We are a university field-robotics group that runs outdoor trials in which a machine must work a valve with no one beside it.
We need a battery-driven wheeled base with a robot arm. Our own workshop will assemble and maintain it.

1. Quantity: one a year.
2. Task: drive to a panel, take a 16 mm combination wrench (about 220 mm long, shank 12 x 4 mm) and give a valve stem one full turn against up to 4 N m. Stems sit 0.6 to 1.0 m above ground, with their ends 250 mm ahead of the parked machine.
3. The arm carries 5 kg at its tool face, gripper included. The tool face follows ISO 9409-1-50-4-M6.
4. The arm also has to fit our test stand: four M8 screws on a 132 mm circle, and two 8 mm dowels opposite each other on the same circle, each midway between two screws.
5. Travel at 3.5 m/s on firm ground, climb 10 % slopes, and line up with the panel without shunting back and forth.
6. Survive a wheel hitting a kerb at 0.5 m/s.
7. At most 90 kg. With the arm held over the base: at most 1.6 m long and 1.5 m high, and able to drive through a 950 mm gateway.
8. One hour of work on a charge. One person changes the battery without lifting the machine.
9. People must be able to stop it at the machine and from a distance. It stays stopped until someone resets it. After any stop, including a total loss of power, it must stand still on a 10 % slope and the arm must not fall.
10. Dry weather, full sun, some dust. It finds the panel, the wrench and the stem by itself.
11. Money may go into what moves and senses, as for a premium machine, but not into tooling that pays only in series.

## Design

**Getting square to the panel**

The brief's hardest words are "without shunting". The base has to arrive square to a panel and then shift sideways a little. Fixed wheels steered by skidding would be simplest. I take 80 kg, a grip of 0.8 and wheels 1150 mm apart lengthwise. Turning on the spot then drags the tyres with 0.8 x 785 N x 0.575 m = 361 N m. Four gearless hub motors at their 18 N m peak give 4 x 18 / 0.125 x 0.363 = 209 N m, so skidding fails. Roller wheels would move sideways, but their small rollers suit a hall floor better than sand and kerbs. I steer all four wheels, each through ±90°.

Each wheel stands right under its steering axis, so drive force doesn't twist the steering. Scrubbing a tyre on the spot takes about 0.8 x 196 N x 0.03 m = 5 N m, and the steering servo gives 44. On a 10 % slope with 5 kg aboard, slope and rolling drag come to about 108 N, or 3.4 N m a wheel against 8 rated. At 1830°/s a 125 mm wheel radius gives 4.0 m/s.

The servos are 126 mm long. Under the box they would lift its frame from 305 to at least 401 mm, and the arm with it. I hang them outside the end faces instead, which also lengthens the wheelbase. The price is a cantilevered mount. An 8 mm plate on the servo's back takes eight M3 screws and is bolted through the corner post by four M5. The post is hollow, and 6 N m on an M5 pulls about 6 / (0.2 x 0.005) = 6 kN, so each bolt runs in a steel sleeve that takes its force. I estimate 220 N m from the kerb against 300 N m outward at the mount. That needs a test, and so does the leg, which is printed in PA12 because its throat is hollowed round the tyre.

The frame is 40 x 40 slotted profile, 1080 x 780 x 200 mm. A welded frame would be stiffer, but in a research machine every unit moves sooner or later, and slot nuts allow that. Panels, deck and floor are 2 mm laser-cut sheet without a bend. There is no suspension; only the air in the tyres gives.

**An arm with little to spare at the shoulder**

Stems at 0.6 to 1.0 m suggest a shoulder near 0.6 m. On a 6 mm plate over the box it sits at 505 + 6 + 89 = 600 mm. Links of 425 and 392 mm reach 817 mm to the wrist. The worst stem, at 1.0 m, needs 712 mm with the hand turned upward. A four-axis arm would be cheaper, but it would pass every parking error on to the wrench, so I use six.

Level and loaded, 5 kg at 0.85 m makes 42 N m, and the arm's own weight adds about 66. The shoulder therefore needs 108 N m. Fully stretched, the tool face lies 0.817 + 0.125 = 0.94 m out and the need is 112 N m. An ordinary reducer of this size may carry 108 N m on average: nothing to spare when level, and 4 N m short at full stretch. I fit the high-torque version, which may carry 140 and costs more, in all three large joints, so that they stay alike. That leaves the motor as the limit: 1.7 N m through 100 to 1, at an efficiency of about 0.7, makes 119 N m. The reducer peaks at 204 N m against the joint's 150. Wrist 1 sees at most 5 x 9.81 x 0.125 = 6.1 N m from the load plus about 1.5 of its own, against 11 rated. I choose strain wave reducers over planetary ones: five arc minutes of play would be 1.2 mm at 850 mm. They are also hollow, so power and data run through the joints.

Three large and three small joints share two sets of sizes. Their housings are sand-cast A356, then bored. The barrel with its blended side port would waste much metal if milled from solid, and a die is out of the question for one robot. The links are stock 6061 tube, glued to turned ends and, at the elbow, to a plug on the casting. At 150 N m the forearm's glue sees 150,000 / (π x 35.2² x 20) = 1.9 MPa. Pins clock each end so that the joint axes stay parallel. Lids are printed, as a mould would never pay.

Without power a sprung pin rises into a three-armed star on each motor shaft. The star slips at 1.6 N m in a large joint, 160 at the output, so it should hold the arm. That stays under the reducer's 204 N m peak. The pin may have to wait a third of a motor turn, which is 1.2° at the joint and 18 mm at 0.85 m.

**Holding a wrench, not squeezing it**

The jaw lies on the last joint's axis, so that joint alone turns the stem. Two servo fingers close on the shank with 90° grooves. Each finger has two claws, on average 98.5 mm from the axis: 4 N m makes 41 N there, and at 33 mm from the finger's pivot 1.3 N m, against 1.5 rated. If the nearer claw, 69 mm out, takes it all, that becomes 1.9 N m, which the servo can give only briefly; it stalls at 6. A parallel gripper would need guides and gains nothing on a flat shank. A stereo pair of cameras and a hooded depth camera ride on the hand. A lidar and a forward camera stand on the mast under a sunshade, with a satellite antenna above it.

**Stopping without a parking brake**

These gearless hubs have no friction brake. On a stop, relays short the motor phases, which slows the robot (about 2.2 m from 4 m/s, an estimate) but holds nothing at rest. So the computer stays on, and the steering keeps its supply for 4 s and crosses the wheels at 45°. Crossed, they can't all roll one way. The radio stop sits in series with both channels of the button. The relays stay out until reset, and come back only if the contactor has really opened.

The battery, 29.6 V and 20 Ah, stands low in the right front bay, which I leave open. It is 104 mm high and passes the 120 mm gap between the rails. The main switch stands in the rear half of the box, which has no deck, and is reached from above. The live driver and fuse block there get printed covers.

**Leads, assembly and service**

Each motor lead goes through the hollow axle, up the leg and in a free loop to the box. Software must keep it from winding up. Camera and finger leads run in a bundle outside the arm, tied to both links.

Slot nuts go in first, then the frame is screwed together. Mast and arm follow, then the gripper. The floor comes up from below with all its units on it. Panels and wheel corners go on last. Arm joints are built as modules and joined from the base outward, with the lids left off until the leads are drawn through; only the last wrist joint is closed beforehand.

**Check against the brief**

- Full turn at 4 N m: to be tested, for the fingers' hold and for the outside bundle's twist.
- Stem heights and distance: met, 712 of 817 mm used.
- 5 kg: to be tested, for the motor's heat in a steady hold at full stretch. By calculation the shoulder gives 119 N m there against 112, and its reducer may carry 140.
- Tool face: met, four M6 on a 50 mm circle, with a 31.5 mm recess and a 6 mm pin hole.
- Test stand: met, four holes for M8 on a 132 mm circle, and two seats for 8 mm dowels midway between them.
- Speed and slope: met, 4.0 m/s against 3.5, and 3.4 of 8 N m.
- Lining up: met by steering all four wheels through ±90°, so that the base also rolls straight sideways.
- Kerb: not shown. The mount has 300 N m against 220 by estimate, but the leg and the output bearing of the steering servo must be worked out for the same blow before all three are tested.
- Mass: about 80 kg by estimate without the hub brakes demanded below, against 90; to be weighed with them.
- Size: 1400 mm long with wheels straight, 1319 high at the antenna and about 1400 at the wrench with the arm stowed, and about 820 wide over valve caps and strap ratchet, against 1600, 1500 and 950; met.
- One hour: 592 Wh / 550 W = 1.08 h without the hub brakes, which may draw 592 - 550 = 42 W in all while released; to be tested with them, as it empties the pack.
- Battery change: met, 3.9 kg and 104 mm high, through the 120 mm gap of the open side.
- Stops and reset: met in the circuit, to be tested as built.
- Standing on a slope: after a normal stop the crossed wheels should hold, to be tested. If all power fails at once before they are crossed, nothing crosses them and the robot can roll away: missed. Before it is built, all four hubs must get spring-applied brakes that only power releases, together good for well over 85 kg x 9.81 x 0.1 x 0.125 m = 10.4 N m; they add mass and draw power, and room for them has to be found. The model doesn't yet have these brakes.
- Arm after power loss: to be tested, as the brakes' grip depends on greased faces. By calculation the shoulder's holds 160 N m against 112, after up to 1.2° of drop at each joint plus any slip.
- Weather: sun to be tested, dust missed. Dust gets in through the open side and the open rear top, which I left so for access. This isn't solved: both need removable covers, and the vents and fan need filters, none of which the model has yet.
- Finding panel, wrench and stem: sensors are fitted; to be tested.
- Cost: not costed. No piece needs series tooling.

design.py (build123d, millimetres) builds the pieces and their assembly, and ends with product, the parts list, where each made piece names the folder of its shop programs. Its other words: bodies: what moves as one, the first standing still; joins: how the copies of a body hold; joints: a tree, each at 0 in the pose drawn; stops: copies that meet at the end of a range; couples: gears, screws, belts and cables; followers: pushed along until they touch; springs: their two ends; cables: drawn only; order: each copy with the way it comes from, and how far; show: about six seconds of the product at work; yearly: how many are made in a year; spec: the ratings, loads, sizes and flows of such a product; drives: what moves each axis; tools: tool points with their payload. Part 1 of 5:

FILE: design.py
"""An outdoor robot with four steered hub wheels, a six-axis arm and a wrench gripper. x right, y forward, z up."""

import math
from collections import defaultdict
from types import SimpleNamespace as Sizes

from build123d import *


# Frame of 40 x 40 profile, slot 5
FRAME_L, FRAME_W, FRAME_LOW, FRAME_TOP = 1080, 780, 305, 505
PROFILE, SLOT_AT, SLOT_GAP, SLOT_LIP, SLOT_DEEP, CORE_D = 40, 10, 5.2, 1.8, 6.7, 4.2
SLOT_ROOM, SLOT_SIDE, SLOT_FLOOR = 10.6, 3.7, 5  # width under the lips, depth of its upright sides, width of the floor
PROFILE_VOID = [(18.2, 3), (15.6, 3), (12.2, 6.3), (7.3, 6.3)]  # an eighth of the hollow
LONG_RAIL, CROSS_RAIL, POST = FRAME_L - 2 * PROFILE, FRAME_W - 2 * PROFILE, FRAME_TOP - FRAME_LOW
RAIL_X, RAIL_Y = (FRAME_W - PROFILE) / 2, (FRAME_L - PROFILE) / 2
UPPER, LOWER, MIDDLE = FRAME_TOP - PROFILE / 2, FRAME_LOW + PROFILE / 2, (FRAME_TOP + FRAME_LOW) / 2
TOP_MEMBERS, LOW_MEMBERS = (-105, -65, 100), (60,)  # cross members along y
KEY_HOLE, CORE_THREAD = 4.5, 14  # the frame's screws lie with their heads in a slot, and a key reaches them through the profile
MAST_Y, MAST_TOP = PROFILE - RAIL_Y, 1028
MAST = MAST_TOP - FRAME_LOW
MAST_SCREWS = [(side * SLOT_AT, z + side * SLOT_AT) for z in (LOWER, UPPER) for side in (-1, 1)]
CLEAR = {2: 2.4, 2.5: 2.9, 3: 3.4, 4: 4.5, 5: 5.5, 6: 6.6, 8: 9}
PITCH = {2: 0.4, 2.5: 0.45, 3: 0.5, 4: 0.7, 5: 0.8, 6: 1, 8: 1.25}
SUNK_HEAD = {3: 6.72, 4: 8.96}

# Panels
SHEET, PANEL_R, PANEL_ROW = 2, 6, POST / 2 - PROFILE / 2 - SLOT_AT
END_W, END_H, END_TOP_NOTCH, END_LOW_NOTCH = 734, 162, (21, 26), (59, 72)
END_HOLES = [(x, z) for x in (-280, -140, 140, 280) for z in (-PANEL_ROW, PANEL_ROW)] + [(0, PANEL_ROW)]
EDGE_TRIM, EDGE_TRIM_X = (20, 5, 1.2), 324.5  # on the notches where the corners' leads go in
END_POST_HOLES, END_SPARES = [(side * (RAIL_X - SLOT_AT), 0) for side in (-1, 1)], [(0, -PANEL_ROW)]
SIGN_W, SIGN_H = 298, 152
SIGN_HOLES = [hole for hole in END_HOLES if abs(hole[0]) < SIGN_W / 2]
SIDE_L, SIDE_H = 520, 158
VENTS, VENT_W, VENT_RUN, VENT_RISE = (-154, -71, 27), 16, 68, 71
SIDE_SCREWS = [(-220, PANEL_ROW), (248, PANEL_ROW), (248, -PANEL_ROW), (10, -PANEL_ROW)]
SIDE_SPARES = [(10, PANEL_ROW), (-220, -PANEL_ROW), (-250, 0)]
IDLE_SCREWS = [(240, MIDDLE + PANEL_ROW), (RAIL_Y - SLOT_AT, MIDDLE)]  # y and z: they stay in their nuts where the right front panel is off
DECK_W, DECK_FROM, DECK_TO = 744, -42, 524
DECK_HOLES = [(x, 25) for x in (SLOT_AT - RAIL_X, RAIL_X - SLOT_AT)] + [(x, RAIL_Y - SLOT_AT) for x in (-290, 0, 290)]
FLOOR_W, FLOOR_L = 740, 1040
FLOOR_HOLES = [(side * x, y) for side in (-1, 1) for x, y in [(RAIL_X - SLOT_AT, y) for y in (-330, -110, 110, 330)] + [(170, y) for y in (SLOT_AT - RAIL_Y, LOW_MEMBERS[0] - SLOT_AT, RAIL_Y - SLOT_AT)]]
FAN, FAN_T, FAN_PITCH, FAN_BORE, FAN_X, GUARD_T = 119, 25, 105, 114, 237, 4
BUTTON_PLATE = (-370, -520, -245, -455)
BUTTON_HOLES = [(SLOT_AT - RAIL_X, -470), (-335, SLOT_AT - RAIL_Y), (-258, SLOT_AT - RAIL_Y)]
STOP_AT, STOP_HOLE = (-328, -479), 22.3  # IEC 60947-5-1 panel hole
SWITCHES, SWITCH_HOLE = [(-297 + 18 * k, -479) for k in range(3)], (13, 19.2)
ARM_Y, ARM_PLATE_W, ARM_PLATE_FROM, ARM_PLATE_TO, ARM_PLATE_T = 20, 170, -105, 122, 6
ARM_PLATE_HOLES = [(x, y) for x in (-74, 74) for y in (TOP_MEMBERS[0] + SLOT_AT, TOP_MEMBERS[1] + SLOT_AT, TOP_MEMBERS[2] - SLOT_AT, TOP_MEMBERS[2] + SLOT_AT)]

# Electronics on the floor: middle, size and pitch of the screws
BATTERY_AT, BATTERY, BATTERY_PAD, STRAP_W, STRAP_T, STRAP_PITCH = (230, 131), (200, 92, 104), 2, 25, 1.2, 110  # it lifts over the bottom rail and comes out sideways
BATTERY_GRIP, BATTERY_SOCKET = (16, 70, 85), (6, 40, 58)  # how far each stands out, its width and its height
MAINBOARD_AT, MAINBOARD, MAINBOARD_LIFT = (170, 335), (244, 305), 6  # ATX
TALL_POST = 40  # on these the mainboard's ports look out over the bottom rail, with 98 of room for plugs and leads
MAINBOARD_HOLES = [(111.8, 135.9), (111.8, 11.4), (88.9, -146.05), *[(x, y) for x in (-43.2, -115.6) for y in (135.9, 11.4, -146.05)]]  # ATX holes A, C, F and G to M
CONVERTER, CONVERTER_PITCH = (100, 160, 42), (80, 140)
CONVERTER_AT = {48: (200, -390), 24: (200, -215), 12: (-40, 330)}
DRIVER, DRIVER_PITCH, DRIVER_AT = (140, 90, 36), (126, 76), [(-220, -400), (-220, 400)]
CONTACTOR_AT, CONTACTOR_PITCH, STUD_X, STUD_Z = (-30, -30), 66, 12, 65
MAIN_SWITCH_AT, MAIN_SWITCH, MAIN_SWITCH_PITCH = (-70, -230), (68, 68, 42), (54, 54)  # a hand reaches it from above, through the open bay
FUSE_BLOCKS_AT, FUSE_BLOCK, FUSE_BLOCK_PITCH = [(-150, -60), (-30, 165)], (86, 120, 32), (70, 104)  # behind the contactor, and for 12 V
SMALL_BLOCKS_AT, SMALL_BLOCK, SMALL_BLOCK_PITCH = [(-190, -230), (230, -50)], (86, 80, 32), (70, 64)  # ahead of the contactor, and for 24 V
FINGER_SUPPLY_AT, FINGER_SUPPLY, FINGER_SUPPLY_PITCH = (90, -20), (74, 74, 32), (58, 58)
CHOPPER_AT, CHOPPER, CHOPPER_PITCH = (295, -305), (60, 110, 30), (44, 94)
RELAYS_AT, RELAY, RELAY_PITCH = [(x, y) for y in (-440, 440) for x in (-320, -120)], (35, 68, 38), (20, 54)
STEERING_RELAY_AT = (105, -230)
RADIO_STOP_AT, RADIO_STOP, RADIO_STOP_PITCH, RADIO_ANTENNA = (-45, -378), (90, 60, 30), (74, 44), (10, 80)  # in the open bay, where no deck screens its antenna
ADAPTERS_AT, ADAPTER = [(315, -50), (150, 0)], (24, 56, 15)  # for the steering servos' bus, and for the fingers'
STOP_BOARD_AT, STOP_BOARD, STOP_BOARD_PITCH, STOP_BOARD_LIFT = (-220, 215), (112, 80), (102, 70), 6  # under the deck
STOP_POST, STOP_COVER_WALL, STOP_COVER_GAP = 30, 2, 7  # the leads pass under the cover's long sides
# Covers of the live units in the open bay: middle, room, pitch and length of the two posts, and the notches for the leads: x, y, width, height
DRIVER_COVER = Sizes(at=DRIVER_AT[0], room=(158, 96), pitch=(150, 76), post=TALL_POST, notches=[(-40, -48, 14, 20), (40, -48, 14, 20), (-50, 48, 13, 9), (-23, 48, 7, 9)])
FUSE_COVER = Sizes(at=SMALL_BLOCKS_AT[0], room=(104, 86), pitch=(96, 60), post=STOP_POST, notches=[(52, 0, 12, 9), (-52, 15, 8, 10), (-28, 43, 13, 9), (26, 43, 26, 10), (27, -43, 28, 9)])
DRAINS, DRAIN_D = [(-280, -488), (280, -488), (0, -440), (0, -160)], 8
CLIPS = [(-270, -170, 0), (-270, -300, 0), (-325, 170, 0), (-325, 300, 0), (-120, 220, 0), (-30, -305, 90), (-100, -330, 90), (50, -330, 90)]  # of the leads that lie on the floor: x, y, angle
CLIP, CLIP_LEAD, BOARD_T = 19, 9, 1.6
SHELF_AT, SHELF, SHELF_PITCH, SHELF_LIFT = (200, -305), (250, 330), (226, 306), 150
CONTROL_BOX_AT, CONTROL_BOX, CONTROL_BOX_PITCH = (0, 72), (200, 160, 42), (170, 130)
CONTROL_BOARD_AT, CONTROL_BOARD, CONTROL_BOARD_PITCH = (0, -86), (190, 130), (176, 116)
ROUTER_Y, ROUTER, ROUTER_TOP, ROUTER_EARS, ANTENNA_PITCH = -284, (38, 212, 165), 522, 226, 80
JUNCTION_AT = (0, TOP_MEMBERS[0] - PROFILE / 2, UPPER - SLOT_AT)

# Steering and legs
SERVO, SERVO_L, SERVO_BODY, SERVO_CORNER, SERVO_END = 54, 126, 305, 5, 4
LEG_TOP, HORN_D, HORN_T, HORN_PCD, HORN_N = 283, 50, 8, 40, 6  # the horn lies in a recess of the leg, which centres it
HORN_PIN, HORN_PIN_AT = (4, 10), (-12, 0)  # a dowel clocks the leg
SERVO_LOW = LEG_TOP - HORN_T
SERVO_TOP = SERVO_LOW + SERVO_L
# A plate on the servo's back is bolted through the post. At working load the mount holds 300 N m outward and 500 inward; a kerb at 0.5 m/s gives 220
BACK_PLATE, BACK_SCREWS, POST_BOLTS_Z, POST_CLAMP = (90, 8), (318, 340, 362, 384), 363, (34, 3)
POST_SLEEVE, POST_SLEEVE_HOLE = (8, 5.3), 8.2  # steel sleeves, glued in flush with its outer face, keep those bolts from crushing the hollow post
STEER_X, STEER_Y, PARKED = (FRAME_W - SERVO) / 2, (FRAME_L + SERVO) / 2 + BACK_PLATE[1], 45
SERVO_HOLE_Y, SERVO_MID = 20, 340
SERVO_HOLES = [11 * k - 27.5 for k in range(6)]
PRINT_FIT = 0.2
SERVO_PLATE, SERVO_PLATE_T, SERVO_PLATE_HOLES = (40, 68), 4, (-15, 6, 27)
SERVO_PLATE_Y = 542
SERVO_ANGLE, SERVO_ANGLE_T, SERVO_ANGLE_HOLE, SERVO_ANGLE_ROWS = 25, 4, 15, (LOWER - SLOT_AT, LOWER + SLOT_AT)
WHEEL_R, TYRE_W, TREADS = 125, 54, 16
LEG_W, LEG_IN, LEG_OUT, LEG_BACK, LEG_PAD, LEG_SOLE = 72, 39, 110, -31, 25, 119.5
LEG_SHOULDER, LEG_KNEE, LEG_THROAT = (40, LEG_TOP), (94, 232), 205
TYRE_ROOM = 66  # the leg's throat is hollowed to this diameter round the tyre's section
LEG_EDGE_R, LEG_HEEL = 10, (97, 105)  # the clamp rests on the heel, and so its six screws press it on the axle's flat
LEG_CABLE, MOTOR_CABLE = [(103, WHEEL_R), (75, LEG_TOP)], 7  # the cable's way up the leg
CLAMP_SCREWS = [(x, y) for x in (50, 70, 90) for y in (-29, 29)]
CLAMP_FROM, CLAMP_TO, CLAMP_H, CLAMP_SINK, NUT_SLOT, SQUARE_NUT = 43, 107, 22, 5, (12.5, 134, 172), (12, 5)

# Hub motor, along its axle
RIM_D, RIM_W, RIM_WELL, RIM_WELL_W, RIM_BORE, RIM_FACE, RIM_DISH = 170, 42, 156, 34, 113, 16, 146
RIM_DROP, RIM_DROP_W, RIM_LEAD = 134, 10, 0.3  # drop centre: one side of a bead sinks in here while the other goes over the flange
BEAD_W, BEAD_TAPER, BEAD_GRIP, HUMP = 5, 5, 0.3, (1, 1.5)  # ETRTO 54-156: a bead climbs the ramp, snaps over the hump and wedges on its tapered seat; the hump's flank and top
RIM_STOP = 110  # the magnet ring is glued against this shoulder, and the outer cover is centred in it
COVER_RING, COVER_GROOVE = (115, 1), (1.5, 0.75)  # an O-ring seals each cover
COVER_D, COVER_T, COVER_PCD, COVER_N, COVER_FACE, CAP_D, CAP_TOP = 138, 4, 124, 6, 28, 44, 36.5
COVER_CONE, COVER_ROOM, COVER_SPIGOT = (112, 92), (106, 95), 2.5
SPOKE_W, SPOKE_POCKET, SPOKE_DEEP, SPOKE_R = 4, (47, 82), 2.5, 2.5
BEARING_D, BEARING_OD, BEARING_W, BEARING_RACE, BEARING_AT = 17, 35, 10, 22.8, 23.5  # 6003-2RS
SEAL_OD, SEAL_W, SEAL_AT, INNER_CAP_TOP = 23, 3, 34.3, 38  # lip seal 17 x 23 x 3, where the axle leaves the inner cover
BEARING_FLOAT = 0.3  # the outer cover's seat is that much deeper, so that the covers don't preload the bearings
AXLE_D, AXLE_FLAT, AXLE_END, AXLE_BORE, AXLE_SEAT, AXLE_COLLAR, AXLE_WINDOW = 16, 6, 76, 9, 20, 22, (7, 8.5, 22.5)
AXLE_HEAD, HEAD_RECESS = 72, (10, 26, 2.5)  # the axle's round end lies in a recess of the clamp, and can't be drawn out
CARRIER_D, CARRIER_W, CARRIER_HOLE, CARRIER_PCD = 60, 12, 12, 39
CARRIER_STOP, CARRIER_ROOM = (64, 2), 54  # the stator is glued against this shoulder, which leaves its Hall board 2 clear of the cover
HUB_MOTOR = Sizes(od=100, bore=CARRIER_D, stack=26, slots=27, poles=30, gap=0.6, overhang=5.5)
VALVE_R, VALVE_D, VALVE_SHANK, VALVE_SEAT, VALVE_SEAL, VALVE_SQUEEZE = 73, 5, 8, 8, (7.5, 5, 1), 0.2
VALVE_RISE, VALVE_SLANT, VALVE_STEM, VALVE_CAP = 9, 20, (7.7, 26), (9.5, 11)  # 8V1; it leans out, so that a pump's chuck clears rim and tyre

SHOULDER_UP, UPPER_ARM, FOREARM, WRIST_OFFSET, FLANGE_OUT = 89.2, 425, 392.25, 109.15, 82.3
POSE = Sizes(base=41.5, shoulder=7.5, elbow=-62.5, wrist_1=65, wrist_2=142, wrist_3=-140)
SEAM, FIT, PRESS, STRETCH, FLAT_STRETCH = 0.5, 0.05, 0.02, 0.975, 0.988  # rubber rings are drawn unstretched
# A joint's sizes count from its seam
LARGE = Sizes(
    name="Large", d=118, port_d=112, port_z=62, port=73.85, blend=30, parting=95, slant=24, lid_top=122, lid_slant=10, lid_wall=2.5, lid_r=5,
    socket=100, band=12, collar=109, flat_ring=4.5, radial_at=7, radial_m=4, radial_l=12, radial_n=8, pocket_d=50, pocket_z=72, pocket_x=48,
    frame=25, seat=19, flange_d=110, flange_t=9, flange_pcd=102, gear_m=4, gear_n=12, flange_l=16, body_d=90, body_l=27.5, out_d=76, out_pcd=57, out_l=10,
    shaft_d=35, shaft_bore=29, in_d=42, in_end=52.5, in_pcd=35.5, in_m=3, in_l=8,
    motor_d=85, motor_gap=63, rotor_bore=51, stack=16, overhang=4.5, rim=2.2, shelf=68, room=110,
    cup=42, journal=50, collar_d=60, collar_h=6.6, disc_t=1.5, star_ring=(29.4, 27.3, 25.9), star_pad=4, star_root=5.4, star_r=4.5, tip_r=46, clip_t=2, groove=47, clip_w=5, ring_bore=48, ring_d=60,
    wave_d=60, wave_t=0.7, wave_h=1.4, waves=4, pin_r=48.5, pin_d=6, pin_l=20, pin_head=11, solenoid=(12, 20), posts=(45, 135, 225, 315), post_r=50, post=20, plate_d=108,
    tube=(20, 14), tube_mouth=16, tube_thread=(18, 1), tube_relief=(16.5, 1.6), bearing_od=27, board_bore=19, terminal=3.5, wire=2.4, phase=2, riser=50)
SMALL = Sizes(
    name="Small", d=77, port_d=73, port_z=44.65, port=50, blend=18, parting=78, slant=15, lid_top=100, lid_slant=6, lid_wall=2, lid_r=4,
    socket=64, band=9, collar=70, flat_ring=3, radial_at=5, radial_m=3, radial_l=8, radial_n=6, pocket_d=34, pocket_z=52, pocket_x=31,
    frame=14, seat=17, flange_d=70, flange_t=7, flange_pcd=64, gear_m=3, gear_n=8, flange_l=12, body_d=54, body_l=26, out_d=45, out_pcd=34, out_l=8,
    shaft_d=18, shaft_bore=14, in_d=22, in_end=49.5, in_pcd=17.5, in_m=2, in_l=6,
    motor_d=50, motor_gap=35, rotor_bore=26, stack=8, overhang=4, rim=1.6, shelf=57, room=71,
    cup=21.8, journal=25, collar_d=35, collar_h=5.3, disc_t=1, star_ring=(15.4, 14.6, 13.1), star_pad=7, star_root=3.4, star_r=3, tip_r=27, clip_t=1.2, groove=23.9, clip_w=3, ring_bore=24, ring_d=34,
    wave_d=35, wave_t=0.4, wave_h=1.2, waves=3, pin_r=30, pin_d=4, pin_l=14, pin_head=10, solenoid=(10, 19), posts=(60, 180, 300), post_r=31, post=15, plate_d=69.6,
    tube=(12, 8), tube_mouth=9.8, tube_thread=(11, 0.75), tube_relief=(9.9, 1.3), bearing_od=18, board_bore=10, terminal=2.54, wire=1.9, phase=1.4, riser=31)
# The brake's star slips between wave washer and circlip. Their faces are greased: it holds 1.6 N m in a large joint and 0.2 in a small one
WAVE_PRELOAD = 0.1  # the wave washer is drawn so far into the faces that it presses
# The star's ring bears on the hub only under its three arms, over star_pad degrees each way, and is a spring between them: its radius at an arm, and outside and inside midway.
# Caught at 3000 rpm, a large star takes up its own 0.32 J with 530 N and 1350 MPa in a fillet, a small one with 1000 MPa; the strip is rolled to 1500
STAR_TIP, STAR_PLAY, CLIP_PLAY = 1.6, 0.2, 0.1
GASKET_T, GASKET, LID_WASHER = 2, 1.35, (6, 3.2, 0.5)  # the lids' foam, free and squeezed, and the seals under their screws
LIP_T, LIP_PRELOAD = 0.8, 0.55  # the flat ring's lip bridges the seam, and is drawn so far into the face beyond it
OUT_FACE, AIR_GAP, HUB_FLOOR, PLATE_T, RING_H, READER_H, LID_BOSS, BRAKE_CLEAR = -2, 0.6, 3, 2, 3, 5, 2.4, 0.8
BOARD_POST, LID_POST, PIN_ANGLE, READER_ANGLE, BRAKE_TEETH = 8, 6, 120, 240, 3
PIN_HEAD_H, PIN_NECK, SPRING_POCKET, SPRING_D, SPRING_WIRE, SPRING_COILS, SPRING_FITTED, SPRING_FREE = 3, 0.6, 4, 3.7, 0.3, 18, 8, 13  # 0.25 N with the pin up, 0.5 N down
POST_AF, GUARD_GAP, GUARD_WALL, GUARD_EYE = 4.5, 0.9, 1.2, (5.4, 3)  # slim posts round the star, and the wall that keeps the wires off it
THIN_BEARING_W, THIN_FLANGE, SLIP = 4, (1.5, 0.8), 0.02  # F6704 and F6701: they guide the cable tube, right under its encoder ring
RING_LIFT, TUBE_COLLAR, TUBE_SLOT = 2, (3, 0.9), (2, 1.5)  # the ring sits on a collar, and a slot above it takes the driver
# A guide in the drive board reaches down into the tube's mouth without touching it. The leads bend over its round lip and are tied to its tongue, so that they twist along the tube
MOUTH_DEEP, GUIDE_WALL, GUIDE_FLANGE, GUIDE_LIP, GUIDE_BAR, GUIDE_TONGUE, GUIDE_TIE = 5, 1, 1.2, 1.8, 2.5, (5, 1.5), (2.5, 1)
TERMINAL_ENTRY = 3  # leads enter a terminal so high above the board
BOARD_REST = 3  # a peg under the board's edge takes the screwdriver's push on the terminals
for s in (LARGE, SMALL):
    s.disc = s.shelf + s.collar_h + s.wave_h
    s.plate = s.shelf + s.post
    s.ring = s.plate - 1 - RING_H
    s.board = s.plate + PLATE_T + BOARD_POST
    s.top = s.board + BOARD_T
    s.lid_seat = s.top + LID_POST
    s.pin_top = s.disc - BRAKE_CLEAR
    s.spring = s.pin_top - PIN_HEAD_H - s.pin_l - SPRING_FITTED
    s.pin_bore = s.shelf - s.spring - (SPRING_FITTED - 1) * (s.pin_d > SPRING_POCKET)
    s.out_ring = s.plate + PLATE_T + RING_LIFT
    s.tube_top = s.out_ring + RING_H + TUBE_SLOT[1]
    s.out_sink = s.band + OUT_FACE - (4.6 if s is LARGE else 3)
TUBE_PORT, TUBE_D, TUBE_BORE, TUBE_FLANGE, TUBE_SPIGOT, TUBE_PCD, TUBE_N = 65, 86, 80, (113, 6), (88, 3), 101, 10
TUBE_L = UPPER_ARM - 2 * TUBE_PORT - 2 * TUBE_FLANGE[1]
# Both ends of each tube are bored out, and plugs are glued into them: 150 N m shear the glue with 1.9 MPa at most
PLUG_L, BORED_OUT, GLUE_GAP, TUBE_PLUG_BORE = 20, 0.6, 0.2, 75
LINK_PIN, LINK_PIN_OUT = (3, 8), 3.5  # pins clock each plug to its tube and each flange to its joint, so that the axes are parallel
PIN_NOTCH, LINK_PIN_AT = (3.1, 6), PLUG_L - 3.5  # a plug's notch slides over the pin, and leaves it to the shoulder to stop the plug
ELBOW_Z = LARGE.port + SMALL.port_z + SMALL.port - WRIST_OFFSET
ELBOW_PORT = 120
# Each row: the inner and the outer point of a section, its half width, and its wall
ELBOW_ROWS = [((56, -3), (-56, -3), 56, 9), ((56, 11), (-56, 13), 56, 9), ((59, 17), (-48, 44), 54, 5), ((66, 20), (-21, 74), 50, 4.5), ((77, 21), (24, 92), 45, 4.5),
              ((92, 21), (72, 97), 40.5, 5), ((110, ELBOW_Z - 38), (110, ELBOW_Z + 38), 38, 9.5), ((123, ELBOW_Z - 38), (123, ELBOW_Z + 38), 38, 9.5)]
FOREARM_D, FOREARM_BORE, PLUG_BORE, PLUG_COLLAR, ELBOW_PLUG_BORE = 75, 70, 50, 3, 54
FOREARM_L = FOREARM - ELBOW_PORT - SMALL.port - PLUG_COLLAR
FOOT_D, FOOT_RIM, FOOT_PCD, FOOT_HOLE, FOOT_SEAT, FOOT_NOTCH, FOOT_ROOM, FOOT_CABLE = 149, 20, 132, 8.5, 10, 18, (84, 14.7), (11, 8.5)
FOOT_H = SHOULDER_UP - LARGE.port_z
FOOT_DOWELS = [(-FOOT_PCD / 2, 0), (FOOT_PCD / 2, 0)]
TOOL_L, TOOL_BODY, TOOL_NOSE, TOOL_ROOM = FLANGE_OUT - SMALL.port_z, 75, 6.5, (54, 20)
TOOL_D, TOOL_PCD, TOOL_RECESS, TOOL_PIN, TOOL_SOCKET = 63, 50, (31.5, 6), 6, (8, 15)  # ISO 9409-1-50-4-M6

# Gripper: z runs out from the tool flange, x toward the fingers
GRIP_W, GRIP_T, GRIP_BACK, GRIP_OFF, GRIP_LEG = 70, 6, -44, 85, 55
GRIP_PLATE_T, GRIP_PLATE_FROM, GRIP_PLATE_TO, GRIP_PLATE_W = 5, 20, 174, 86
GRIP_PLATE_SCREWS = [(y, z) for y in (-22, 22) for z in (28, 47)]
GRIP_PLATE_HOLES = [(y, z) for y in (-24, -8, 8, 24) for z in (68, 84, 100)]
FINGER_SERVO, FINGER_HORN, FINGER_Y, FINGER_Z, FINGER_SERVO_NOSE = (41, 40, 61), (28, 4, 22), 21, 162, 13
FINGER_SERVO_SCREWS = [(y, z) for y in (-15, 15) for z in (-42, -24)]
FINGER_T, FINGER_ROOT, FINGER_TIP, HOOK_GAP, WRENCH_Z, WRENCH = 8, 16, 52, 2.5, 195, (195, 12, 4)
FINGER_BAR, FINGER_EYE = [(8, 31), (19, 27), (10, 46), (-1, FINGER_TIP)], 8
SHIELD_T, SHIELD_L, SHIELD_DROP = 0.5, 28, 22
CAMERA, CAMERA_PITCH, CAMERA_Z, LENS = (29, 29, 36), 38, 36, (27, 40)
CAMERA_BOX, CAMERA_WALL = (62, 72, 69), 2.5
CAMERA_EARS = [(x, y) for x in (-37, 37) for y in (-30, 30)]
HOOD_X, HOOD_W, HOOD_Z, DEPTH_CAMERA = (-112, -36), 46, (56, 110), (68, 17, 7)

# Mast head
SLEEVE, SLEEVE_LOW, SLEEVE_SCREWS = 48, 1000, 1013
LIDAR_D, LIDAR_BANDS, LIDAR_AT, LIDAR_PITCH, LIDAR_SEAT = 103, (19, 37, 16), (-470, 1051), 8, 8
HEAD_BOX, HEAD_TOP, MAST_CAMERA, MAST_LENS = (46, 62), 1150, (30, 22, 20), (26, 30)
STALK_Y, STALK_D, STALK_LOW, STALK_TOP = -458, 8, 1126, 1313
SHADE_LOW, SHADE_WALL, SHADE_POINTS = 1196, 1.6, 12
SHADE_BRIM, SHADE_NECK = [(126, 0), (100, 13), (70, 18), (46, 21)], [(13, 66), (11, 106)]
GPS_D, GPS_LOW, GPS_H = 52, 1305, 14

UP, DOWN = (Align.CENTER, Align.CENTER, Align.MIN), (Align.CENTER, Align.CENTER, Align.MAX)
FLIP = Rot(180, 0, 0)


# Helpers
def tan(angle):
    return math.tan(math.radians(angle))


def polar(r, angle):
    return r * math.cos(math.radians(angle)), r * math.sin(math.radians(angle))


def circle_of(pcd, count, start=None):
    """Even places on a circle; the first lies half a step from the x axis."""
    return [polar(pcd / 2, (180 / count if start is None else start) + k * 360 / count) for k in range(count)]


def corners(pitch, at=(0, 0)):
    return [(at[0] + i * pitch[0] / 2, at[1] + j * pitch[1] / 2) for i in (-1, 1) for j in (-1, 1)]


def on(z, points, turn=Location()):
    return [Pos(x, y, z) * turn for x, y in points]


def facing(point, way):
    """A place whose z axis points that way."""
    return Plane(point, z_dir=way).location


def outline(points, plane=Plane.XY):
    with BuildSketch(plane) as sketch:
        with BuildLine():
            Polyline(*points, close=True)
        make_face()
    return sketch.sketch


def turned(points):
    """Revolves a profile of (radius, z) about the z axis."""
    revolve(outline(points, Plane.XZ), Axis.Z)


def disc(d, z0, z1, mode=Mode.ADD, at=(0, 0)):
    with Locations((*at, z0)):
        Cylinder(d / 2, z1 - z0, align=UP, mode=mode)


def block(x, y, z, mode=Mode.ADD):
    with Locations((sum(x) / 2, sum(y) / 2, sum(z) / 2)):
        Box(abs(x[1] - x[0]), abs(y[1] - y[0]), abs(z[1] - z[0]), mode=mode)


def span(size, middle=0):
    return middle - size / 2, middle + size / 2


def drill(places, d, depth):
    with Locations(*places):
        Cylinder(d / 2, depth, align=DOWN, mode=Mode.SUBTRACT)


def drilled_depth(m, depth):
    return depth + 2.5 * PITCH[m]


def tap(places, m, depth):
    drill(places, m, depth)
    drill(places, round(m - PITCH[m], 2), drilled_depth(m, depth))


def countersink(places, m, depth):
    """Clearance holes for ISO 10642 heads, whose tops lie at the places."""
    cone = (SUNK_HEAD[m] - CLEAR[m]) / 2
    drill(places, CLEAR[m], depth)
    with Locations(*[at * Pos(0, 0, -cone) for at in places]):
        Cone(CLEAR[m] / 2, SUNK_HEAD[m] / 2 + 1, cone + 1, align=UP, mode=Mode.SUBTRACT)


def holes(points, d):
    with Locations(*points):
        Circle(d / 2, mode=Mode.SUBTRACT)


def eased(points, *breaks):
    """A profile with chamfers: each break is (index of the corner, size)."""
    sizes, out = {k % len(points): c for k, c in breaks}, []
    for k, p in enumerate(points):
        near = (points[k - 1], points[(k + 1) % len(points)])
        out += [tuple(a + (b - a) * sizes[k] / math.dist(p, q) for a, b in zip(p, q)) for q in near] if k in sizes else [p]
    return out


# Frame
def quarters(points):
    return [p for k in range(4) for p in [(round(x * math.cos(k * math.pi / 2) - y * math.sin(k * math.pi / 2), 3), round(x * math.sin(k * math.pi / 2) + y * math.cos(k * math.pi / 2), 3)) for x, y in points]]


def profile_outline():
    face = PROFILE / 2
    half = [(face, SLOT_GAP / 2), (face - SLOT_LIP, SLOT_GAP / 2), (face - SLOT_LIP, SLOT_ROOM / 2), (face - SLOT_SIDE, SLOT_ROOM / 2), (face - SLOT_DEEP, SLOT_FLOOR / 2)]
    slot = [(x, -y) for x, y in half] + half[::-1]
    return quarters([(face, 1 - face), *[(x, y + at) for at in (-SLOT_AT, SLOT_AT) for x, y in slot], (face, face - 1)])


def profile_void():
    return quarters([(x, -y) for x, y in PROFILE_VOID[::-1]] + PROFILE_VOID)


CORES = corners((2 * SLOT_AT, 2 * SLOT_AT))


def profile_section():
    with BuildSketch() as sketch:
        add(outline(profile_outline()))
        add(outline(profile_void()), mode=Mode.SUBTRACT)
        holes(CORES, CORE_D)
    return sketch.sketch


def rail_ends(length):
    return on(length / 2, CORES) + on(-length / 2, CORES, FLIP)


def member_holes(members):
    """Key holes for the cross members' screws, on the long rail's outer face."""
    return [facing((PROFILE / 2, k * SLOT_AT, y + k * SLOT_AT), (1, 0, 0)) for y in members for k in (-1, 1)]


def post_holes(way):
    """Key holes for the rails' screws, on one of the post's two outer faces; their rows differ, so that they don't cross."""
    row = POST / 2 - PROFILE / 2 + (SLOT_AT if way[0] else -SLOT_AT)
    return [facing((PROFILE / 2 * way[0] + k * way[1], PROFILE / 2 * way[1] + k * way[0], z), way) for z in (-row, row) for k in (-SLOT_AT, SLOT_AT)]


def post_bolts():
    """Where the bolts of a servo's back plate pass the post."""
    return [facing((x, PROFILE / 2, POST_BOLTS_Z - MIDDLE + z), (0, 1, 0)) for x, z in CORES]


def mast_holes():
    return [facing((x, PROFILE / 2, z - FRAME_LOW - MAST / 2), (0, 1, 0)) for x, z in MAST_SCREWS]


def make_profile(length, tapped=False, key_holes=()):
    with BuildPart() as rail:
        extrude(profile_section(), length / 2, dir=(0, 0, 1), both=True)
        if tapped:
            drill(rail_ends(length), 5, CORE_THREAD)
        if key_holes:
            drill(key_holes, KEY_HOLE, PROFILE)
    return rail.part


def make_top_rail():
    return make_profile(LONG_RAIL, True, member_holes(TOP_MEMBERS))


def make_bottom_rail():
    return make_profile(LONG_RAIL, True, member_holes(LOW_MEMBERS))


def make_cross_rail():
    return make_profile(CROSS_RAIL, True)


def make_post():
    with BuildPart() as post:
        add(make_profile(POST, key_holes=post_holes((1, 0, 0)) + post_holes((0, 1, 0))))
        drill(post_bolts(), POST_SLEEVE_HOLE, PROFILE)
    return post.part


def make_mast():
    return make_profile(MAST, key_holes=mast_holes())


def make_end_panel(fan):
    with BuildPart() as panel:
        with BuildSketch() as sketch:
            Rectangle(END_W, END_H)
            for (w, h), up in ((END_TOP_NOTCH, 1), (END_LOW_NOTCH, -1)):
                with Locations(*[(side * END_W / 2, up * END_H / 2) for side in (-1, 1)]):
                    Rectangle(2 * w, 2 * h, mode=Mode.SUBTRACT)
            fillet(sketch.vertices(), PANEL_R)
            holes(END_HOLES + END_POST_HOLES + END_SPARES, CLEAR[5])
            if fan:
                holes([(FAN_X, 0)], FAN_BORE)
                holes(corners((FAN_PITCH, FAN_PITCH), (FAN_X, 0)), CLEAR[4])
        extrude(amount=SHEET)
    return panel.part


def make_rear_panel():
    return make_end_panel(True)


def make_front_panel():
    return make_end_panel(False)


def make_sign():
    with BuildPart() as sign:
        with BuildSketch():
            RectangleRounded(SIGN_W, SIGN_H, 3)
            holes(SIGN_HOLES, CLEAR[5])
        extrude(amount=SHEET)
    return sign.part


def make_side_panel():
    with BuildPart() as panel:
        with BuildSketch():
            RectangleRounded(SIDE_L, SIDE_H, PANEL_R)
            with Locations(*[(x, 0) for x in VENTS]):
                SlotCenterToCenter(math.hypot(VENT_RUN, VENT_RISE), VENT_W, rotation=-math.degrees(math.atan2(VENT_RISE, VENT_RUN)), mode=Mode.SUBTRACT)
            holes(SIDE_SCREWS + SIDE_SPARES, CLEAR[5])
        extrude(amount=SHEET)
    return panel.part


def make_deck():
    with BuildPart() as deck:
        with BuildSketch() as sketch:
            with Locations((0, (DECK_FROM + DECK_TO) / 2)):
                Rectangle(DECK_W, DECK_TO - DECK_FROM)
            with Locations((0, DECK_FROM)):
                Rectangle(ARM_PLATE_W + 2, 2 * (ARM_PLATE_TO + 1 - DECK_FROM), mode=Mode.SUBTRACT)
            fillet(sketch.vertices(), PANEL_R)
            holes(DECK_HOLES, CLEAR[5])
        extrude(amount=SHEET)
    return deck.part


STANDOFF_D = 4.2
STANDOFFS = [(MAINBOARD_AT[0] + x, MAINBOARD_AT[1] + y) for x, y in MAINBOARD_HOLES] + corners(STOP_BOARD_PITCH, STOP_BOARD_AT)
STANDOFFS += [p for cover in (DRIVER_COVER, FUSE_COVER) for p in corners(cover.pitch, cover.at)[::3]]
CONTACTOR_HOLES = [(CONTACTOR_AT[0], CONTACTOR_AT[1] + side * CONTACTOR_PITCH / 2) for side in (-1, 1)]
UNITS = [(CONVERTER_PITCH, CONVERTER_AT.values()), (DRIVER_PITCH, DRIVER_AT), (FUSE_BLOCK_PITCH, FUSE_BLOCKS_AT), (SMALL_BLOCK_PITCH, SMALL_BLOCKS_AT), (RELAY_PITCH, [*RELAYS_AT, STEERING_RELAY_AT]),
         (MAIN_SWITCH_PITCH, [MAIN_SWITCH_AT]), (FINGER_SUPPLY_PITCH, [FINGER_SUPPLY_AT]), (CHOPPER_PITCH, [CHOPPER_AT]), (RADIO_STOP_PITCH, [RADIO_STOP_AT])]
UNIT_HOLES = [p for pitch, places in UNITS for at in places for p in corners(pitch, at)[::3]] + CONTACTOR_HOLES


def make_floor():
    with BuildPart() as floor:
        with BuildSketch():
            RectangleRounded(FLOOR_W, FLOOR_L, PANEL_R)
            holes(FLOOR_HOLES + corners(SHELF_PITCH, SHELF_AT), CLEAR[5])
            holes(UNIT_HOLES, CLEAR[4])
            holes(STANDOFFS, STANDOFF_D)
            holes(DRAINS, DRAIN_D)
            with Locations(*corners((STRAP_PITCH, BATTERY[1] + STRAP_T), BATTERY_AT)):
                SlotOverall(STRAP_W + 6, 4, mode=Mode.SUBTRACT)
        extrude(amount=SHEET)
    return floor.part


def make_battery_pad():
    with BuildPart() as pad:
        with BuildSketch():
            RectangleRounded(*BATTERY[:2], 4)
        extrude(amount=BATTERY_PAD)
    return pad.part


def make_shelf():
    with BuildPart() as shelf:
        with BuildSketch():
            RectangleRounded(*SHELF, PANEL_R)
            holes(corners(SHELF_PITCH), CLEAR[5])
            holes(corners(CONTROL_BOX_PITCH, CONTROL_BOX_AT)[::3], CLEAR[4])
            holes(corners(CONTROL_BOARD_PITCH, CONTROL_BOARD_AT), STANDOFF_D)
        extrude(amount=SHEET)
    return shelf.part


def make_button_plate():
    x0, y0, x1, y1 = BUTTON_PLATE
    with BuildPart() as plate:
        with BuildSketch() as sketch:
            with Locations(((x0 + x1) / 2, (y0 + y1) / 2)):
                Rectangle(x1 - x0, y1 - y0)
            fillet(sketch.vertices(), 2 * PANEL_R)
            holes(BUTTON_HOLES, CLEAR[5])
            holes([STOP_AT], STOP_HOLE)
            with Locations(*SWITCHES):
                Rectangle(*SWITCH_HOLE, mode=Mode.SUBTRACT)
        extrude(amount=SHEET)
    return plate.part


def make_arm_plate():
    with BuildPart() as plate:
        with BuildSketch():
            with Locations((0, (ARM_PLATE_FROM + ARM_PLATE_TO) / 2 - ARM_Y)):
                RectangleRounded(ARM_PLATE_W, ARM_PLATE_TO - ARM_PLATE_FROM, PANEL_R)
            holes([(x, y - ARM_Y) for x, y in ARM_PLATE_HOLES], CLEAR[5])
            holes(circle_of(FOOT_PCD, 4), CLEAR[8])
            holes(FOOT_DOWELS, 8 - PRESS)
        extrude(amount=ARM_PLATE_T)
    return plate.part


# Corners
SERVO_PLATE_POST = [(RAIL_Y + SLOT_AT - SERVO_PLATE_Y, z) for z in SERVO_PLATE_HOLES]
SERVO_ROW = STEER_Y - SERVO_HOLE_Y


def make_servo_plate():
    with BuildPart() as plate:
        with BuildSketch():
            RectangleRounded(*SERVO_PLATE, 3)
            holes(SERVO_PLATE_POST, CLEAR[5])
            holes([(SERVO_ROW - SERVO_PLATE_Y, z) for z in SERVO_HOLES], CLEAR[3])
        extrude(amount=SERVO_PLATE_T)
    return plate.part


BACK_HOLES = [(x, z) for x in span(2 * SERVO_HOLE_Y) for z in BACK_SCREWS]
BACK_THREADS = [(RAIL_X - STEER_X + x, POST_BOLTS_Z + z) for x, z in CORES]


def make_back_plate():  # countersunk on both sides, so that it serves all four corners
    high, thick = BACK_PLATE
    with BuildPart() as plate:
        with BuildSketch():
            with Locations((0, FRAME_LOW + high / 2)):
                RectangleRounded(SERVO, high, 3)
            holes(BACK_THREADS, 5)
        extrude(amount=thick)
        countersink(on(thick, BACK_HOLES) + on(0, BACK_HOLES, FLIP), 3, thick)
    return plate.part


def make_post_clamp():  # it spreads the bolts' force over the post's slots
    with BuildPart() as plate:
        with BuildSketch():
            RectangleRounded(POST_CLAMP[0], POST_CLAMP[0], 3)
            holes(CORES, CLEAR[5])
        extrude(amount=POST_CLAMP[1])
    return plate.part


SERVO_ANGLE_STEP = FRAME_LOW + PROFILE - SERVO_MID  # its flange ends level with the rail


def servo_angle_holes(hand=1):
    return ([facing((SERVO_ANGLE_T, SERVO_ROW - FRAME_L / 2, z), (1, 0, 0)) for z in SERVO_HOLES],
            [facing((SERVO_ANGLE_HOLE, SERVO_ANGLE_T, hand * (z - SERVO_MID)), (0, 1, 0)) for z in SERVO_ANGLE_ROWS])


def angle_section(w, h, t):
    return outline([(0, 0), (w, 0), (w, t), (t, t), (t, h), (0, h)])


def make_servo_angle():
    with BuildPart() as angle:
        extrude(angle_section(SERVO_ANGLE, SERVO_ANGLE, SERVO_ANGLE_T), SERVO_PLATE[1] / 2, dir=(0, 0, 1), both=True)
        block((SERVO_ANGLE_T, SERVO_ANGLE), (0, SERVO_ANGLE_T), (SERVO_ANGLE_STEP, SERVO_PLATE[1]), Mode.SUBTRACT)
        for places, m in zip(servo_angle_holes(), (3, 5)):
            drill(places, CLEAR[m], SERVO_ANGLE_T)
    return angle.part


def make_mirrored_servo_angle():
    with BuildPart() as angle:
        add(make_servo_angle())
        mirror(about=Plane.XY, mode=Mode.REPLACE)
    return angle.part


HORN_GRIP, HORN_SLEEVE, HORN_WASHER = 10, (8, 4.3), (12, 4.3, 1)  # steel sleeves take the screws' clamp force off the plastic; washers ISO 7093


def make_leg():
    under = LEG_TOP - LEG_PAD
    with BuildPart() as leg:
        with BuildSketch(Plane.XZ):
            with BuildLine():
                Polyline((-4, under), (LEG_BACK, under), (LEG_BACK, LEG_TOP), LEG_SHOULDER)
                RadiusArc(LEG_SHOULDER, LEG_KNEE, 55)
                Polyline(LEG_KNEE, (LEG_OUT, LEG_SOLE), (LEG_IN, LEG_SOLE), (LEG_IN, LEG_THROAT))
                RadiusArc((LEG_IN, LEG_THROAT), (-4, under), -58)
            make_face()
        extrude(amount=LEG_W / 2, both=True)
        with BuildSketch():  # the pad is round at its back
            with Locations((LEG_BACK + LEG_OUT, 0)):
                RectangleRounded(2 * LEG_OUT, LEG_W + 0.2, 24)
        extrude(amount=2 * LEG_TOP, mode=Mode.INTERSECT)
        fillet([e for e in leg.edges() if abs(e.center().Y) > LEG_W / 2 - 0.01 and e.center().X > LEG_SHOULDER[0] + 10 and e.center().Z > LEG_SOLE + 1], LEG_EDGE_R)
        with Locations(Pos(0, 0, WHEEL_R) * Rot(0, 90, 0)):  # room for the tyre
            Torus(WHEEL_R - TYRE_W / 2, TYRE_ROOM / 2, mode=Mode.SUBTRACT)
        block(LEG_HEEL, span(LEG_W - 2 * LEG_EDGE_R), (WHEEL_R - AXLE_FLAT, LEG_SOLE))
        disc(HORN_D + PRINT_FIT, SERVO_LOW, LEG_TOP, Mode.SUBTRACT)
        with Locations((0, 0, LEG_TOP)):
            Cone((HORN_D + PRINT_FIT) / 2, (HORN_D + PRINT_FIT) / 2 + 0.8, 0.8, align=DOWN, mode=Mode.SUBTRACT)
        drill(on(SERVO_LOW, [HORN_PIN_AT]), HORN_PIN[0] + PRINT_FIT, HORN_PIN[1] / 2 + 1)
        drill(on(SERVO_LOW, circle_of(HORN_PCD, HORN_N)), HORN_SLEEVE[0] + PRINT_FIT, SERVO_LOW - LEG_THROAT)
        drill(on(SERVO_LOW - HORN_GRIP, circle_of(HORN_PCD, HORN_N)), HORN_WASHER[0] + 0.6, SERVO_LOW - LEG_THROAT - HORN_GRIP)
        with BuildSketch(Plane.YZ):  # seat of the axle
            with Locations((0, WHEEL_R - 10)):
                SlotCenterToCenter(20, AXLE_D + 0.1, rotation=90)
        extrude(amount=LEG_OUT + 1, mode=Mode.SUBTRACT)
        (x0, z0), (x1, z1) = LEG_CABLE
        block((AXLE_END + 1, LEG_OUT + 1), span(11), (z0, z0 + 20), Mode.SUBTRACT)
        drill([facing((x1, 0, z1), (x1 - x0, 0, z1 - z0))], 10, math.dist(*LEG_CABLE))
        drill(on(NUT_SLOT[1], CLAMP_SCREWS), CLEAR[5], NUT_SLOT[1] - LEG_SOLE)
        for x, y in CLAMP_SCREWS:  # slots that trap the nuts
            block(span(NUT_SLOT[0], x), (y - math.copysign(NUT_SLOT[0] / 2, y), 2 * y), NUT_SLOT[1:], Mode.SUBTRACT)
    return leg.part


def make_axle_clamp():
    with BuildPart() as clamp:
        with BuildSketch():
            with Locations(((CLAMP_FROM + CLAMP_TO) / 2, 0)):
                RectangleRounded(CLAMP_TO - CLAMP_FROM, LEG_W, 6)
        extrude(amount=CLAMP_H)
        chamfer(clamp.faces().sort_by(Axis.Z)[0].edges(), 1.5)
        drill(on(CLAMP_H, CLAMP_SCREWS), CLEAR[5], CLAMP_H)
        drill(on(0, CLAMP_SCREWS, FLIP), 9, CLAMP_SINK)
        with BuildSketch(Plane.XY.offset(CLAMP_H)):
            with Locations((AXLE_HEAD + HEAD_RECESS[0] / 2, 0)):
                SlotOverall(HEAD_RECESS[1], HEAD_RECESS[0], rotation=90)
        extrude(amount=-HEAD_RECESS[2], mode=Mode.SUBTRACT)
    return clamp.part


def rim_well():
    """From the heel of a bead's seat down into the drop centre."""
    r, heel = RIM_WELL / 2, RIM_WELL_W / 2
    toe = heel - BEAD_W
    return [(r, heel), (r - BEAD_W * tan(BEAD_TAPER), toe), (r, toe - HUMP[0]), (r, toe - sum(HUMP)), (RIM_DROP / 2, RIM_DROP_W / 2)]


def rim_profile():
    half = eased([(RIM_DISH / 2, RIM_FACE), (RIM_WELL / 2, RIM_W / 2), (RIM_D / 2, RIM_W / 2), (RIM_D / 2, RIM_WELL_W / 2), *rim_well()], (2, 1))
    bore, stop, shoulder = (RIM_BORE + FIT) / 2, (RIM_STOP + FIT) / 2, -HUB_MOTOR.stack / 2
    return eased([(bore, RIM_FACE), *half, *[(r, -z) for r, z in half[::-1]], (stop, -RIM_FACE), (stop, shoulder), (bore, shoulder)], (0, RIM_LEAD), (-3, RIM_LEAD))


COVER_SCREWS, COVER_THREAD = circle_of(COVER_PCD, COVER_N, 0), 9
VALVE_WAY, VALVE_THREAD = Pos(0, VALVE_R, -RIM_FACE) * FLIP, RIM_FACE - RIM_DROP_W / 2 - 1  # it opens into the drop centre


def make_rim():
    with BuildPart() as rim:
        turned(rim_profile())
        tap(on(RIM_FACE, COVER_SCREWS) + on(-RIM_FACE, COVER_SCREWS, FLIP), 4, COVER_THREAD)
        with BuildSketch(Plane.XY.offset(RIM_FACE - COVER_GROOVE[1]), Plane.XY.offset(-RIM_FACE)) as grooves:
            Circle(COVER_RING[0] / 2 + COVER_GROOVE[0])
            Circle(COVER_RING[0] / 2, mode=Mode.SUBTRACT)
        extrude(grooves.sketch, COVER_GROOVE[1], mode=Mode.SUBTRACT)
        drill([VALVE_WAY * FLIP], VALVE_SEAT, RIM_W / 2 - RIM_FACE)
        drill([VALVE_WAY], VALVE_D, VALVE_THREAD)
    return rim.part


def bearing_seat(bored):
    return BEARING_AT + BEARING_W + (0 if bored else BEARING_FLOAT)


def cap_top(bored):
    return INNER_CAP_TOP if bored else CAP_TOP


def cover_profile(bored):
    low, seat, top = RIM_FACE - COVER_SPIGOT, bearing_seat(bored), cap_top(bored)
    spigot = ((RIM_BORE if bored else RIM_STOP) - FIT) / 2
    outside = [(spigot, low), (spigot, RIM_FACE), (COVER_D / 2, RIM_FACE), (COVER_D / 2, RIM_FACE + COVER_T), (COVER_CONE[0] / 2, RIM_FACE + COVER_T),
               (COVER_CONE[1] / 2, COVER_FACE), (CAP_D / 2, COVER_FACE), (CAP_D / 2, top)]
    seal = [(AXLE_D / 2 + 1, top), (AXLE_D / 2 + 1, SEAL_AT + SEAL_W), (SEAL_OD / 2, SEAL_AT + SEAL_W), (SEAL_OD / 2, SEAL_AT + 0.3), (SEAL_OD / 2 + 0.3, SEAL_AT)]
    inside = [(14.5, seat + 0.8), (14.5, seat), ((BEARING_OD - PRESS) / 2, seat), ((BEARING_OD - PRESS) / 2, BEARING_AT), (COVER_ROOM[1] / 2, BEARING_AT), (COVER_ROOM[0] / 2, RIM_FACE + 2.5), (COVER_ROOM[0] / 2, low)]
    return eased(outside + (seal if bored else [(0, top), (0, seat + 0.8)]) + inside, (0, 0.5), (3, 1), (7, 1.5), (-4, 0.5))


def spoke_pocket():
    with BuildSketch() as sketch:
        Circle(SPOKE_POCKET[1] / 2)
        Circle(SPOKE_POCKET[0] / 2, mode=Mode.SUBTRACT)
        add(outline([(SPOKE_W, 0), *[(SPOKE_W + x, y) for x, y in (polar(COVER_D, -30), polar(COVER_D, 30))]]), mode=Mode.INTERSECT)
        fillet(sketch.vertices(), SPOKE_R)
    return sketch.sketch

def make_cover(bored):
    with BuildPart() as cover:
        turned(cover_profile(bored))
        countersink(on(RIM_FACE + COVER_T, COVER_SCREWS), 4, COVER_T)
        with BuildSketch(Plane.XY.offset(COVER_FACE)):
            with PolarLocations(0, COVER_N, 180 / COVER_N):  # each spoke points at a screw
                add(spoke_pocket())
        extrude(amount=-SPOKE_DEEP, mode=Mode.SUBTRACT)
    return cover.part


def make_outer_cover():
    return make_cover(False)


def make_inner_cover():
    return make_cover(True)


AXLE_BORE_END, FLAT_ENDS = AXLE_WINDOW[1], (CLAMP_FROM - 3 * FIT, AXLE_HEAD + FIT)


def axle_profile():
    out, seat, journal = BEARING_AT + BEARING_W, (AXLE_SEAT + 0.04) / 2, (BEARING_D + 0.01) / 2  # journals k5; the carrier's seat is knurled
    return eased([(0, -out), (journal, -out), (journal, -BEARING_AT), (AXLE_SEAT / 2 - 0.2, -BEARING_AT), (AXLE_SEAT / 2 - 0.2, -CARRIER_W / 2 - 1), (seat, -CARRIER_W / 2), (seat, CARRIER_W / 2),
                  (AXLE_COLLAR / 2, CARRIER_W / 2), (AXLE_COLLAR / 2, BEARING_AT), (journal, BEARING_AT), (journal, INNER_CAP_TOP - 0.4), (AXLE_D / 2, INNER_CAP_TOP + 0.6), (AXLE_D / 2, AXLE_END),
                  (AXLE_BORE / 2, AXLE_END), (AXLE_BORE / 2, AXLE_BORE_END), (0, AXLE_BORE_END)], (1, 0.5), (12, 0.5))


def make_axle():
    with BuildPart() as axle:
        turned(axle_profile())
        block((AXLE_FLAT, AXLE_D), span(2 * AXLE_D), FLAT_ENDS, Mode.SUBTRACT)
        with BuildSketch(Plane.YZ):  # the motor's leads enter the bore here
            with Locations((0, sum(AXLE_WINDOW[1:]) / 2)):
                SlotOverall(AXLE_WINDOW[2] - AXLE_WINDOW[1], AXLE_WINDOW[0], rotation=90)
        extrude(amount=AXLE_COLLAR, mode=Mode.SUBTRACT)
    return axle.part


def carrier_profile():
    seat, stop, shoulder, half = (CARRIER_D - FIT) / 2, CARRIER_STOP[0] / 2, -HUB_MOTOR.stack / 2, CARRIER_W / 2
    back = shoulder - CARRIER_STOP[1]
    return eased([(AXLE_SEAT / 2, -half), (CARRIER_ROOM / 2, -half), (CARRIER_ROOM / 2, back), (stop, back), (stop, shoulder), (seat, shoulder), (seat, half), (AXLE_SEAT / 2, half)], (3, 0.5), (6, 0.5), (7, 0.5))


def make_stator_carrier():
    with BuildPart() as carrier:
        turned(carrier_profile())
        drill(on(CARRIER_W / 2, circle_of(CARRIER_PCD, 3)), CARRIER_HOLE, CARRIER_W)
    return carrier.part


# Arm joints: z runs from the seam toward the lid, and the side port looks along x
def port(s, reach=None):
    return Pos(reach or s.port, 0, s.port_z) * Rot(0, 90, 0)


def parting(s, lift=0):
    return Plane((0, 0, s.parting + lift), (0, 1, 0), (-tan(s.slant), 0, 1))


def radial(s, d):
    """The screws round a seam, on that diameter, in the frame of its port."""
    return [facing((x, y, -s.radial_at), (x, y, 0)) for x, y in circle_of(d, s.radial_n)]


def sunk_circle(s):
    """The heads of a seam's screws lie on this diameter, wholly under the collar's skin."""
    return s.collar - 0.6


def cut_socket(s, at):
    """The bore for a hub, the seat of the seam's rings, and the holes round it."""
    drill([at], s.socket, s.band)
    with BuildSketch(Plane(at)) as rebate:
        Circle(s.d)
        Circle(s.collar / 2, mode=Mode.SUBTRACT)
    extrude(rebate.sketch, -s.band, mode=Mode.SUBTRACT)
    with Locations(at):
        Cone(s.socket / 2, s.socket / 2 + 0.5, 0.5, align=DOWN, mode=Mode.SUBTRACT)
    countersink([at * p for p in radial(s, sunk_circle(s))], s.radial_m, (s.collar - s.socket) / 2 + 1)


def housing_skin(s, neck):
    """Barrel and side port with their blend, overlong at all three ends; the blend runs out at x = neck."""
    with BuildPart() as skin:
        with Locations((0, 0, s.port_z)):
            Cylinder(s.d / 2, 3 * s.d, rotation=(0, 0, 180))
        with BuildSketch(Plane.YZ):
            with Locations((0, s.port_z)):
                Circle(s.port_d / 2)
        extrude(amount=s.d)
        fillet([e for e in skin.edges() if e.geom_type not in (GeomType.CIRCLE, GeomType.LINE)], s.blend)
        flare = (s.port_z + 2 - s.port_d / 2) / (neck - s.d / 2)
        back, r = s.d / 2 - 8, s.port_d / 2 - 0.3
        run_out = [(neck, s.port_z + r), (2 * s.d, s.port_z + r), (2 * s.d, 4 * s.d), (back, 4 * s.d), (back, s.port_z + r + flare * (neck - back))]
        revolve(outline(run_out, Plane.XZ), Axis((0, 0, s.port_z), (1, 0, 0)), mode=Mode.SUBTRACT)
    return skin.part


def housing_bores(s):
    """From the seam inward: diameter, and the level at which each step ends."""
    return [(s.flange_d + 1, s.seat), (s.body_d + FIT, s.seat + s.body_l + 1), (s.motor_d - 2 * s.rim + 2, s.shelf - s.stack), (s.motor_d + FIT, s.shelf), (s.room, 2 * s.d)]


def post_places(s):
    return [polar(s.post_r, a) for a in s.posts]


def flange_thread(s):
    return s.flange_l - s.flange_t + 1


TUBE_THREAD, POST_THREAD, FLANGE_PIN = 7, 7, Pos(TUBE_PCD / 2, 0)


def make_housing(s, for_tube=False):
    reach = TUBE_PORT if for_tube else s.port
    with BuildPart() as housing:
        add(housing_skin(s, reach - (1 if for_tube else s.band + 0.5)))
        block((-s.d, reach), span(2 * s.d), (SEAM, 2 * s.d), Mode.INTERSECT)
        split(bisect_by=parting(s), keep=Keep.BOTTOM)
        low = 0
        for d, top in housing_bores(s):
            disc(d, low, top, Mode.SUBTRACT)
            low = top
        with Locations((0, 0, s.seat)):
            Cone((s.body_d + FIT) / 2 + 0.5, (s.body_d + FIT) / 2, 0.5, align=UP, mode=Mode.SUBTRACT)
        tap(on(s.seat, circle_of(s.flange_pcd, s.gear_n), FLIP), s.gear_m, flange_thread(s))
        tap(on(s.shelf, post_places(s)), 3, POST_THREAD)
        drill(on(s.shelf, [polar(s.pin_r, PIN_ANGLE)]), s.pin_d, s.pin_bore)
        if s.pin_d > SPRING_POCKET:  # the spring stands in a narrower pocket, under the drill's cone
            drill(on(s.shelf, [polar(s.pin_r, PIN_ANGLE)]), SPRING_POCKET, s.shelf - s.spring)
            with Locations(*on(s.shelf - s.pin_bore, [polar(s.pin_r, PIN_ANGLE)])):
                Cone(0, s.pin_d / 2, 0.3 * s.pin_d, align=DOWN, mode=Mode.SUBTRACT)
        drill([facing((reach, 0, s.pocket_z), (1, 0, 0))], s.pocket_d, reach - s.pocket_x)  # the cables' way from the port to the board
        if for_tube:
            drill([port(s, reach)], TUBE_SPIGOT[0], TUBE_SPIGOT[1] + 0.5)
            tap([port(s, reach) * p for p in on(0, circle_of(TUBE_PCD, TUBE_N))], 4, TUBE_THREAD)
            drill([port(s, reach) * FLANGE_PIN], LINK_PIN[0] - PRESS, LINK_PIN[1] - LINK_PIN_OUT)
        else:
            cut_socket(s, port(s))
    return housing.part


def make_base_housing():
    return make_housing(LARGE)


def make_arm_housing():
    return make_housing(LARGE, True)


def make_wrist_housing():
    return make_housing(SMALL)


def make_lid(s):
    crown = Plane((0, 0, s.lid_top), (0, 1, 0), (-tan(s.lid_slant), 0, 1))
    rim, seat = parting(s, GASKET / math.cos(math.radians(s.slant))), s.lid_seat
    with BuildPart() as room:
        disc(s.d - 2 * s.lid_wall, 0, 2 * s.d)
        split(bisect_by=crown.offset(-s.lid_wall), keep=Keep.BOTTOM)
        fillet(room.faces().sort_by(Axis.Z)[-1].edges(), s.lid_r - s.lid_wall + 0.5)
    with BuildPart() as bosses:
        with Locations(*on(seat, post_places(s))):
            Cylinder(4.5, s.d, align=UP)
        split(bisect_by=crown.offset(-1), keep=Keep.BOTTOM)
    with BuildPart() as bead:
        disc(s.d + 2.4, 0, 2 * s.d)
        split(bisect_by=rim.offset(s.lid_r - 1), keep=Keep.BOTTOM)
        fillet(bead.faces().sort_by(Axis.Z)[-1].edges(), 1)
    with BuildPart() as lid:  # printed, as one robot pays for no mould
        disc(s.d, 0, 2 * s.d)
        split(bisect_by=crown, keep=Keep.BOTTOM)
        fillet(lid.faces().sort_by(Axis.Z)[-1].edges(), s.lid_r)
        add(bead.part)
        split(bisect_by=rim, keep=Keep.TOP)
        add(room.part, mode=Mode.SUBTRACT)
        add(bosses.part)
        drill(on(seat + LID_BOSS, post_places(s), FLIP), LID_WASHER[0] + 0.4, s.d)
        drill(on(seat + LID_BOSS, post_places(s)), CLEAR[3], LID_BOSS)
    return lid.part


def make_large_lid():
    return make_lid(LARGE)


def make_small_lid():
    return make_lid(SMALL)


def make_gasket(s):
    stretch = 1 / math.cos(math.radians(s.slant))
    with BuildPart() as gasket:
        with BuildSketch():
            Ellipse(s.d / 2, s.d / 2 * stretch)
            Ellipse(s.room / 2 + 0.5, (s.room / 2 + 0.5) * stretch, mode=Mode.SUBTRACT)
        extrude(amount=GASKET_T)
    return gasket.part


def make_large_gasket():
    return make_gasket(LARGE)


def make_small_gasket():
    return make_gasket(SMALL)
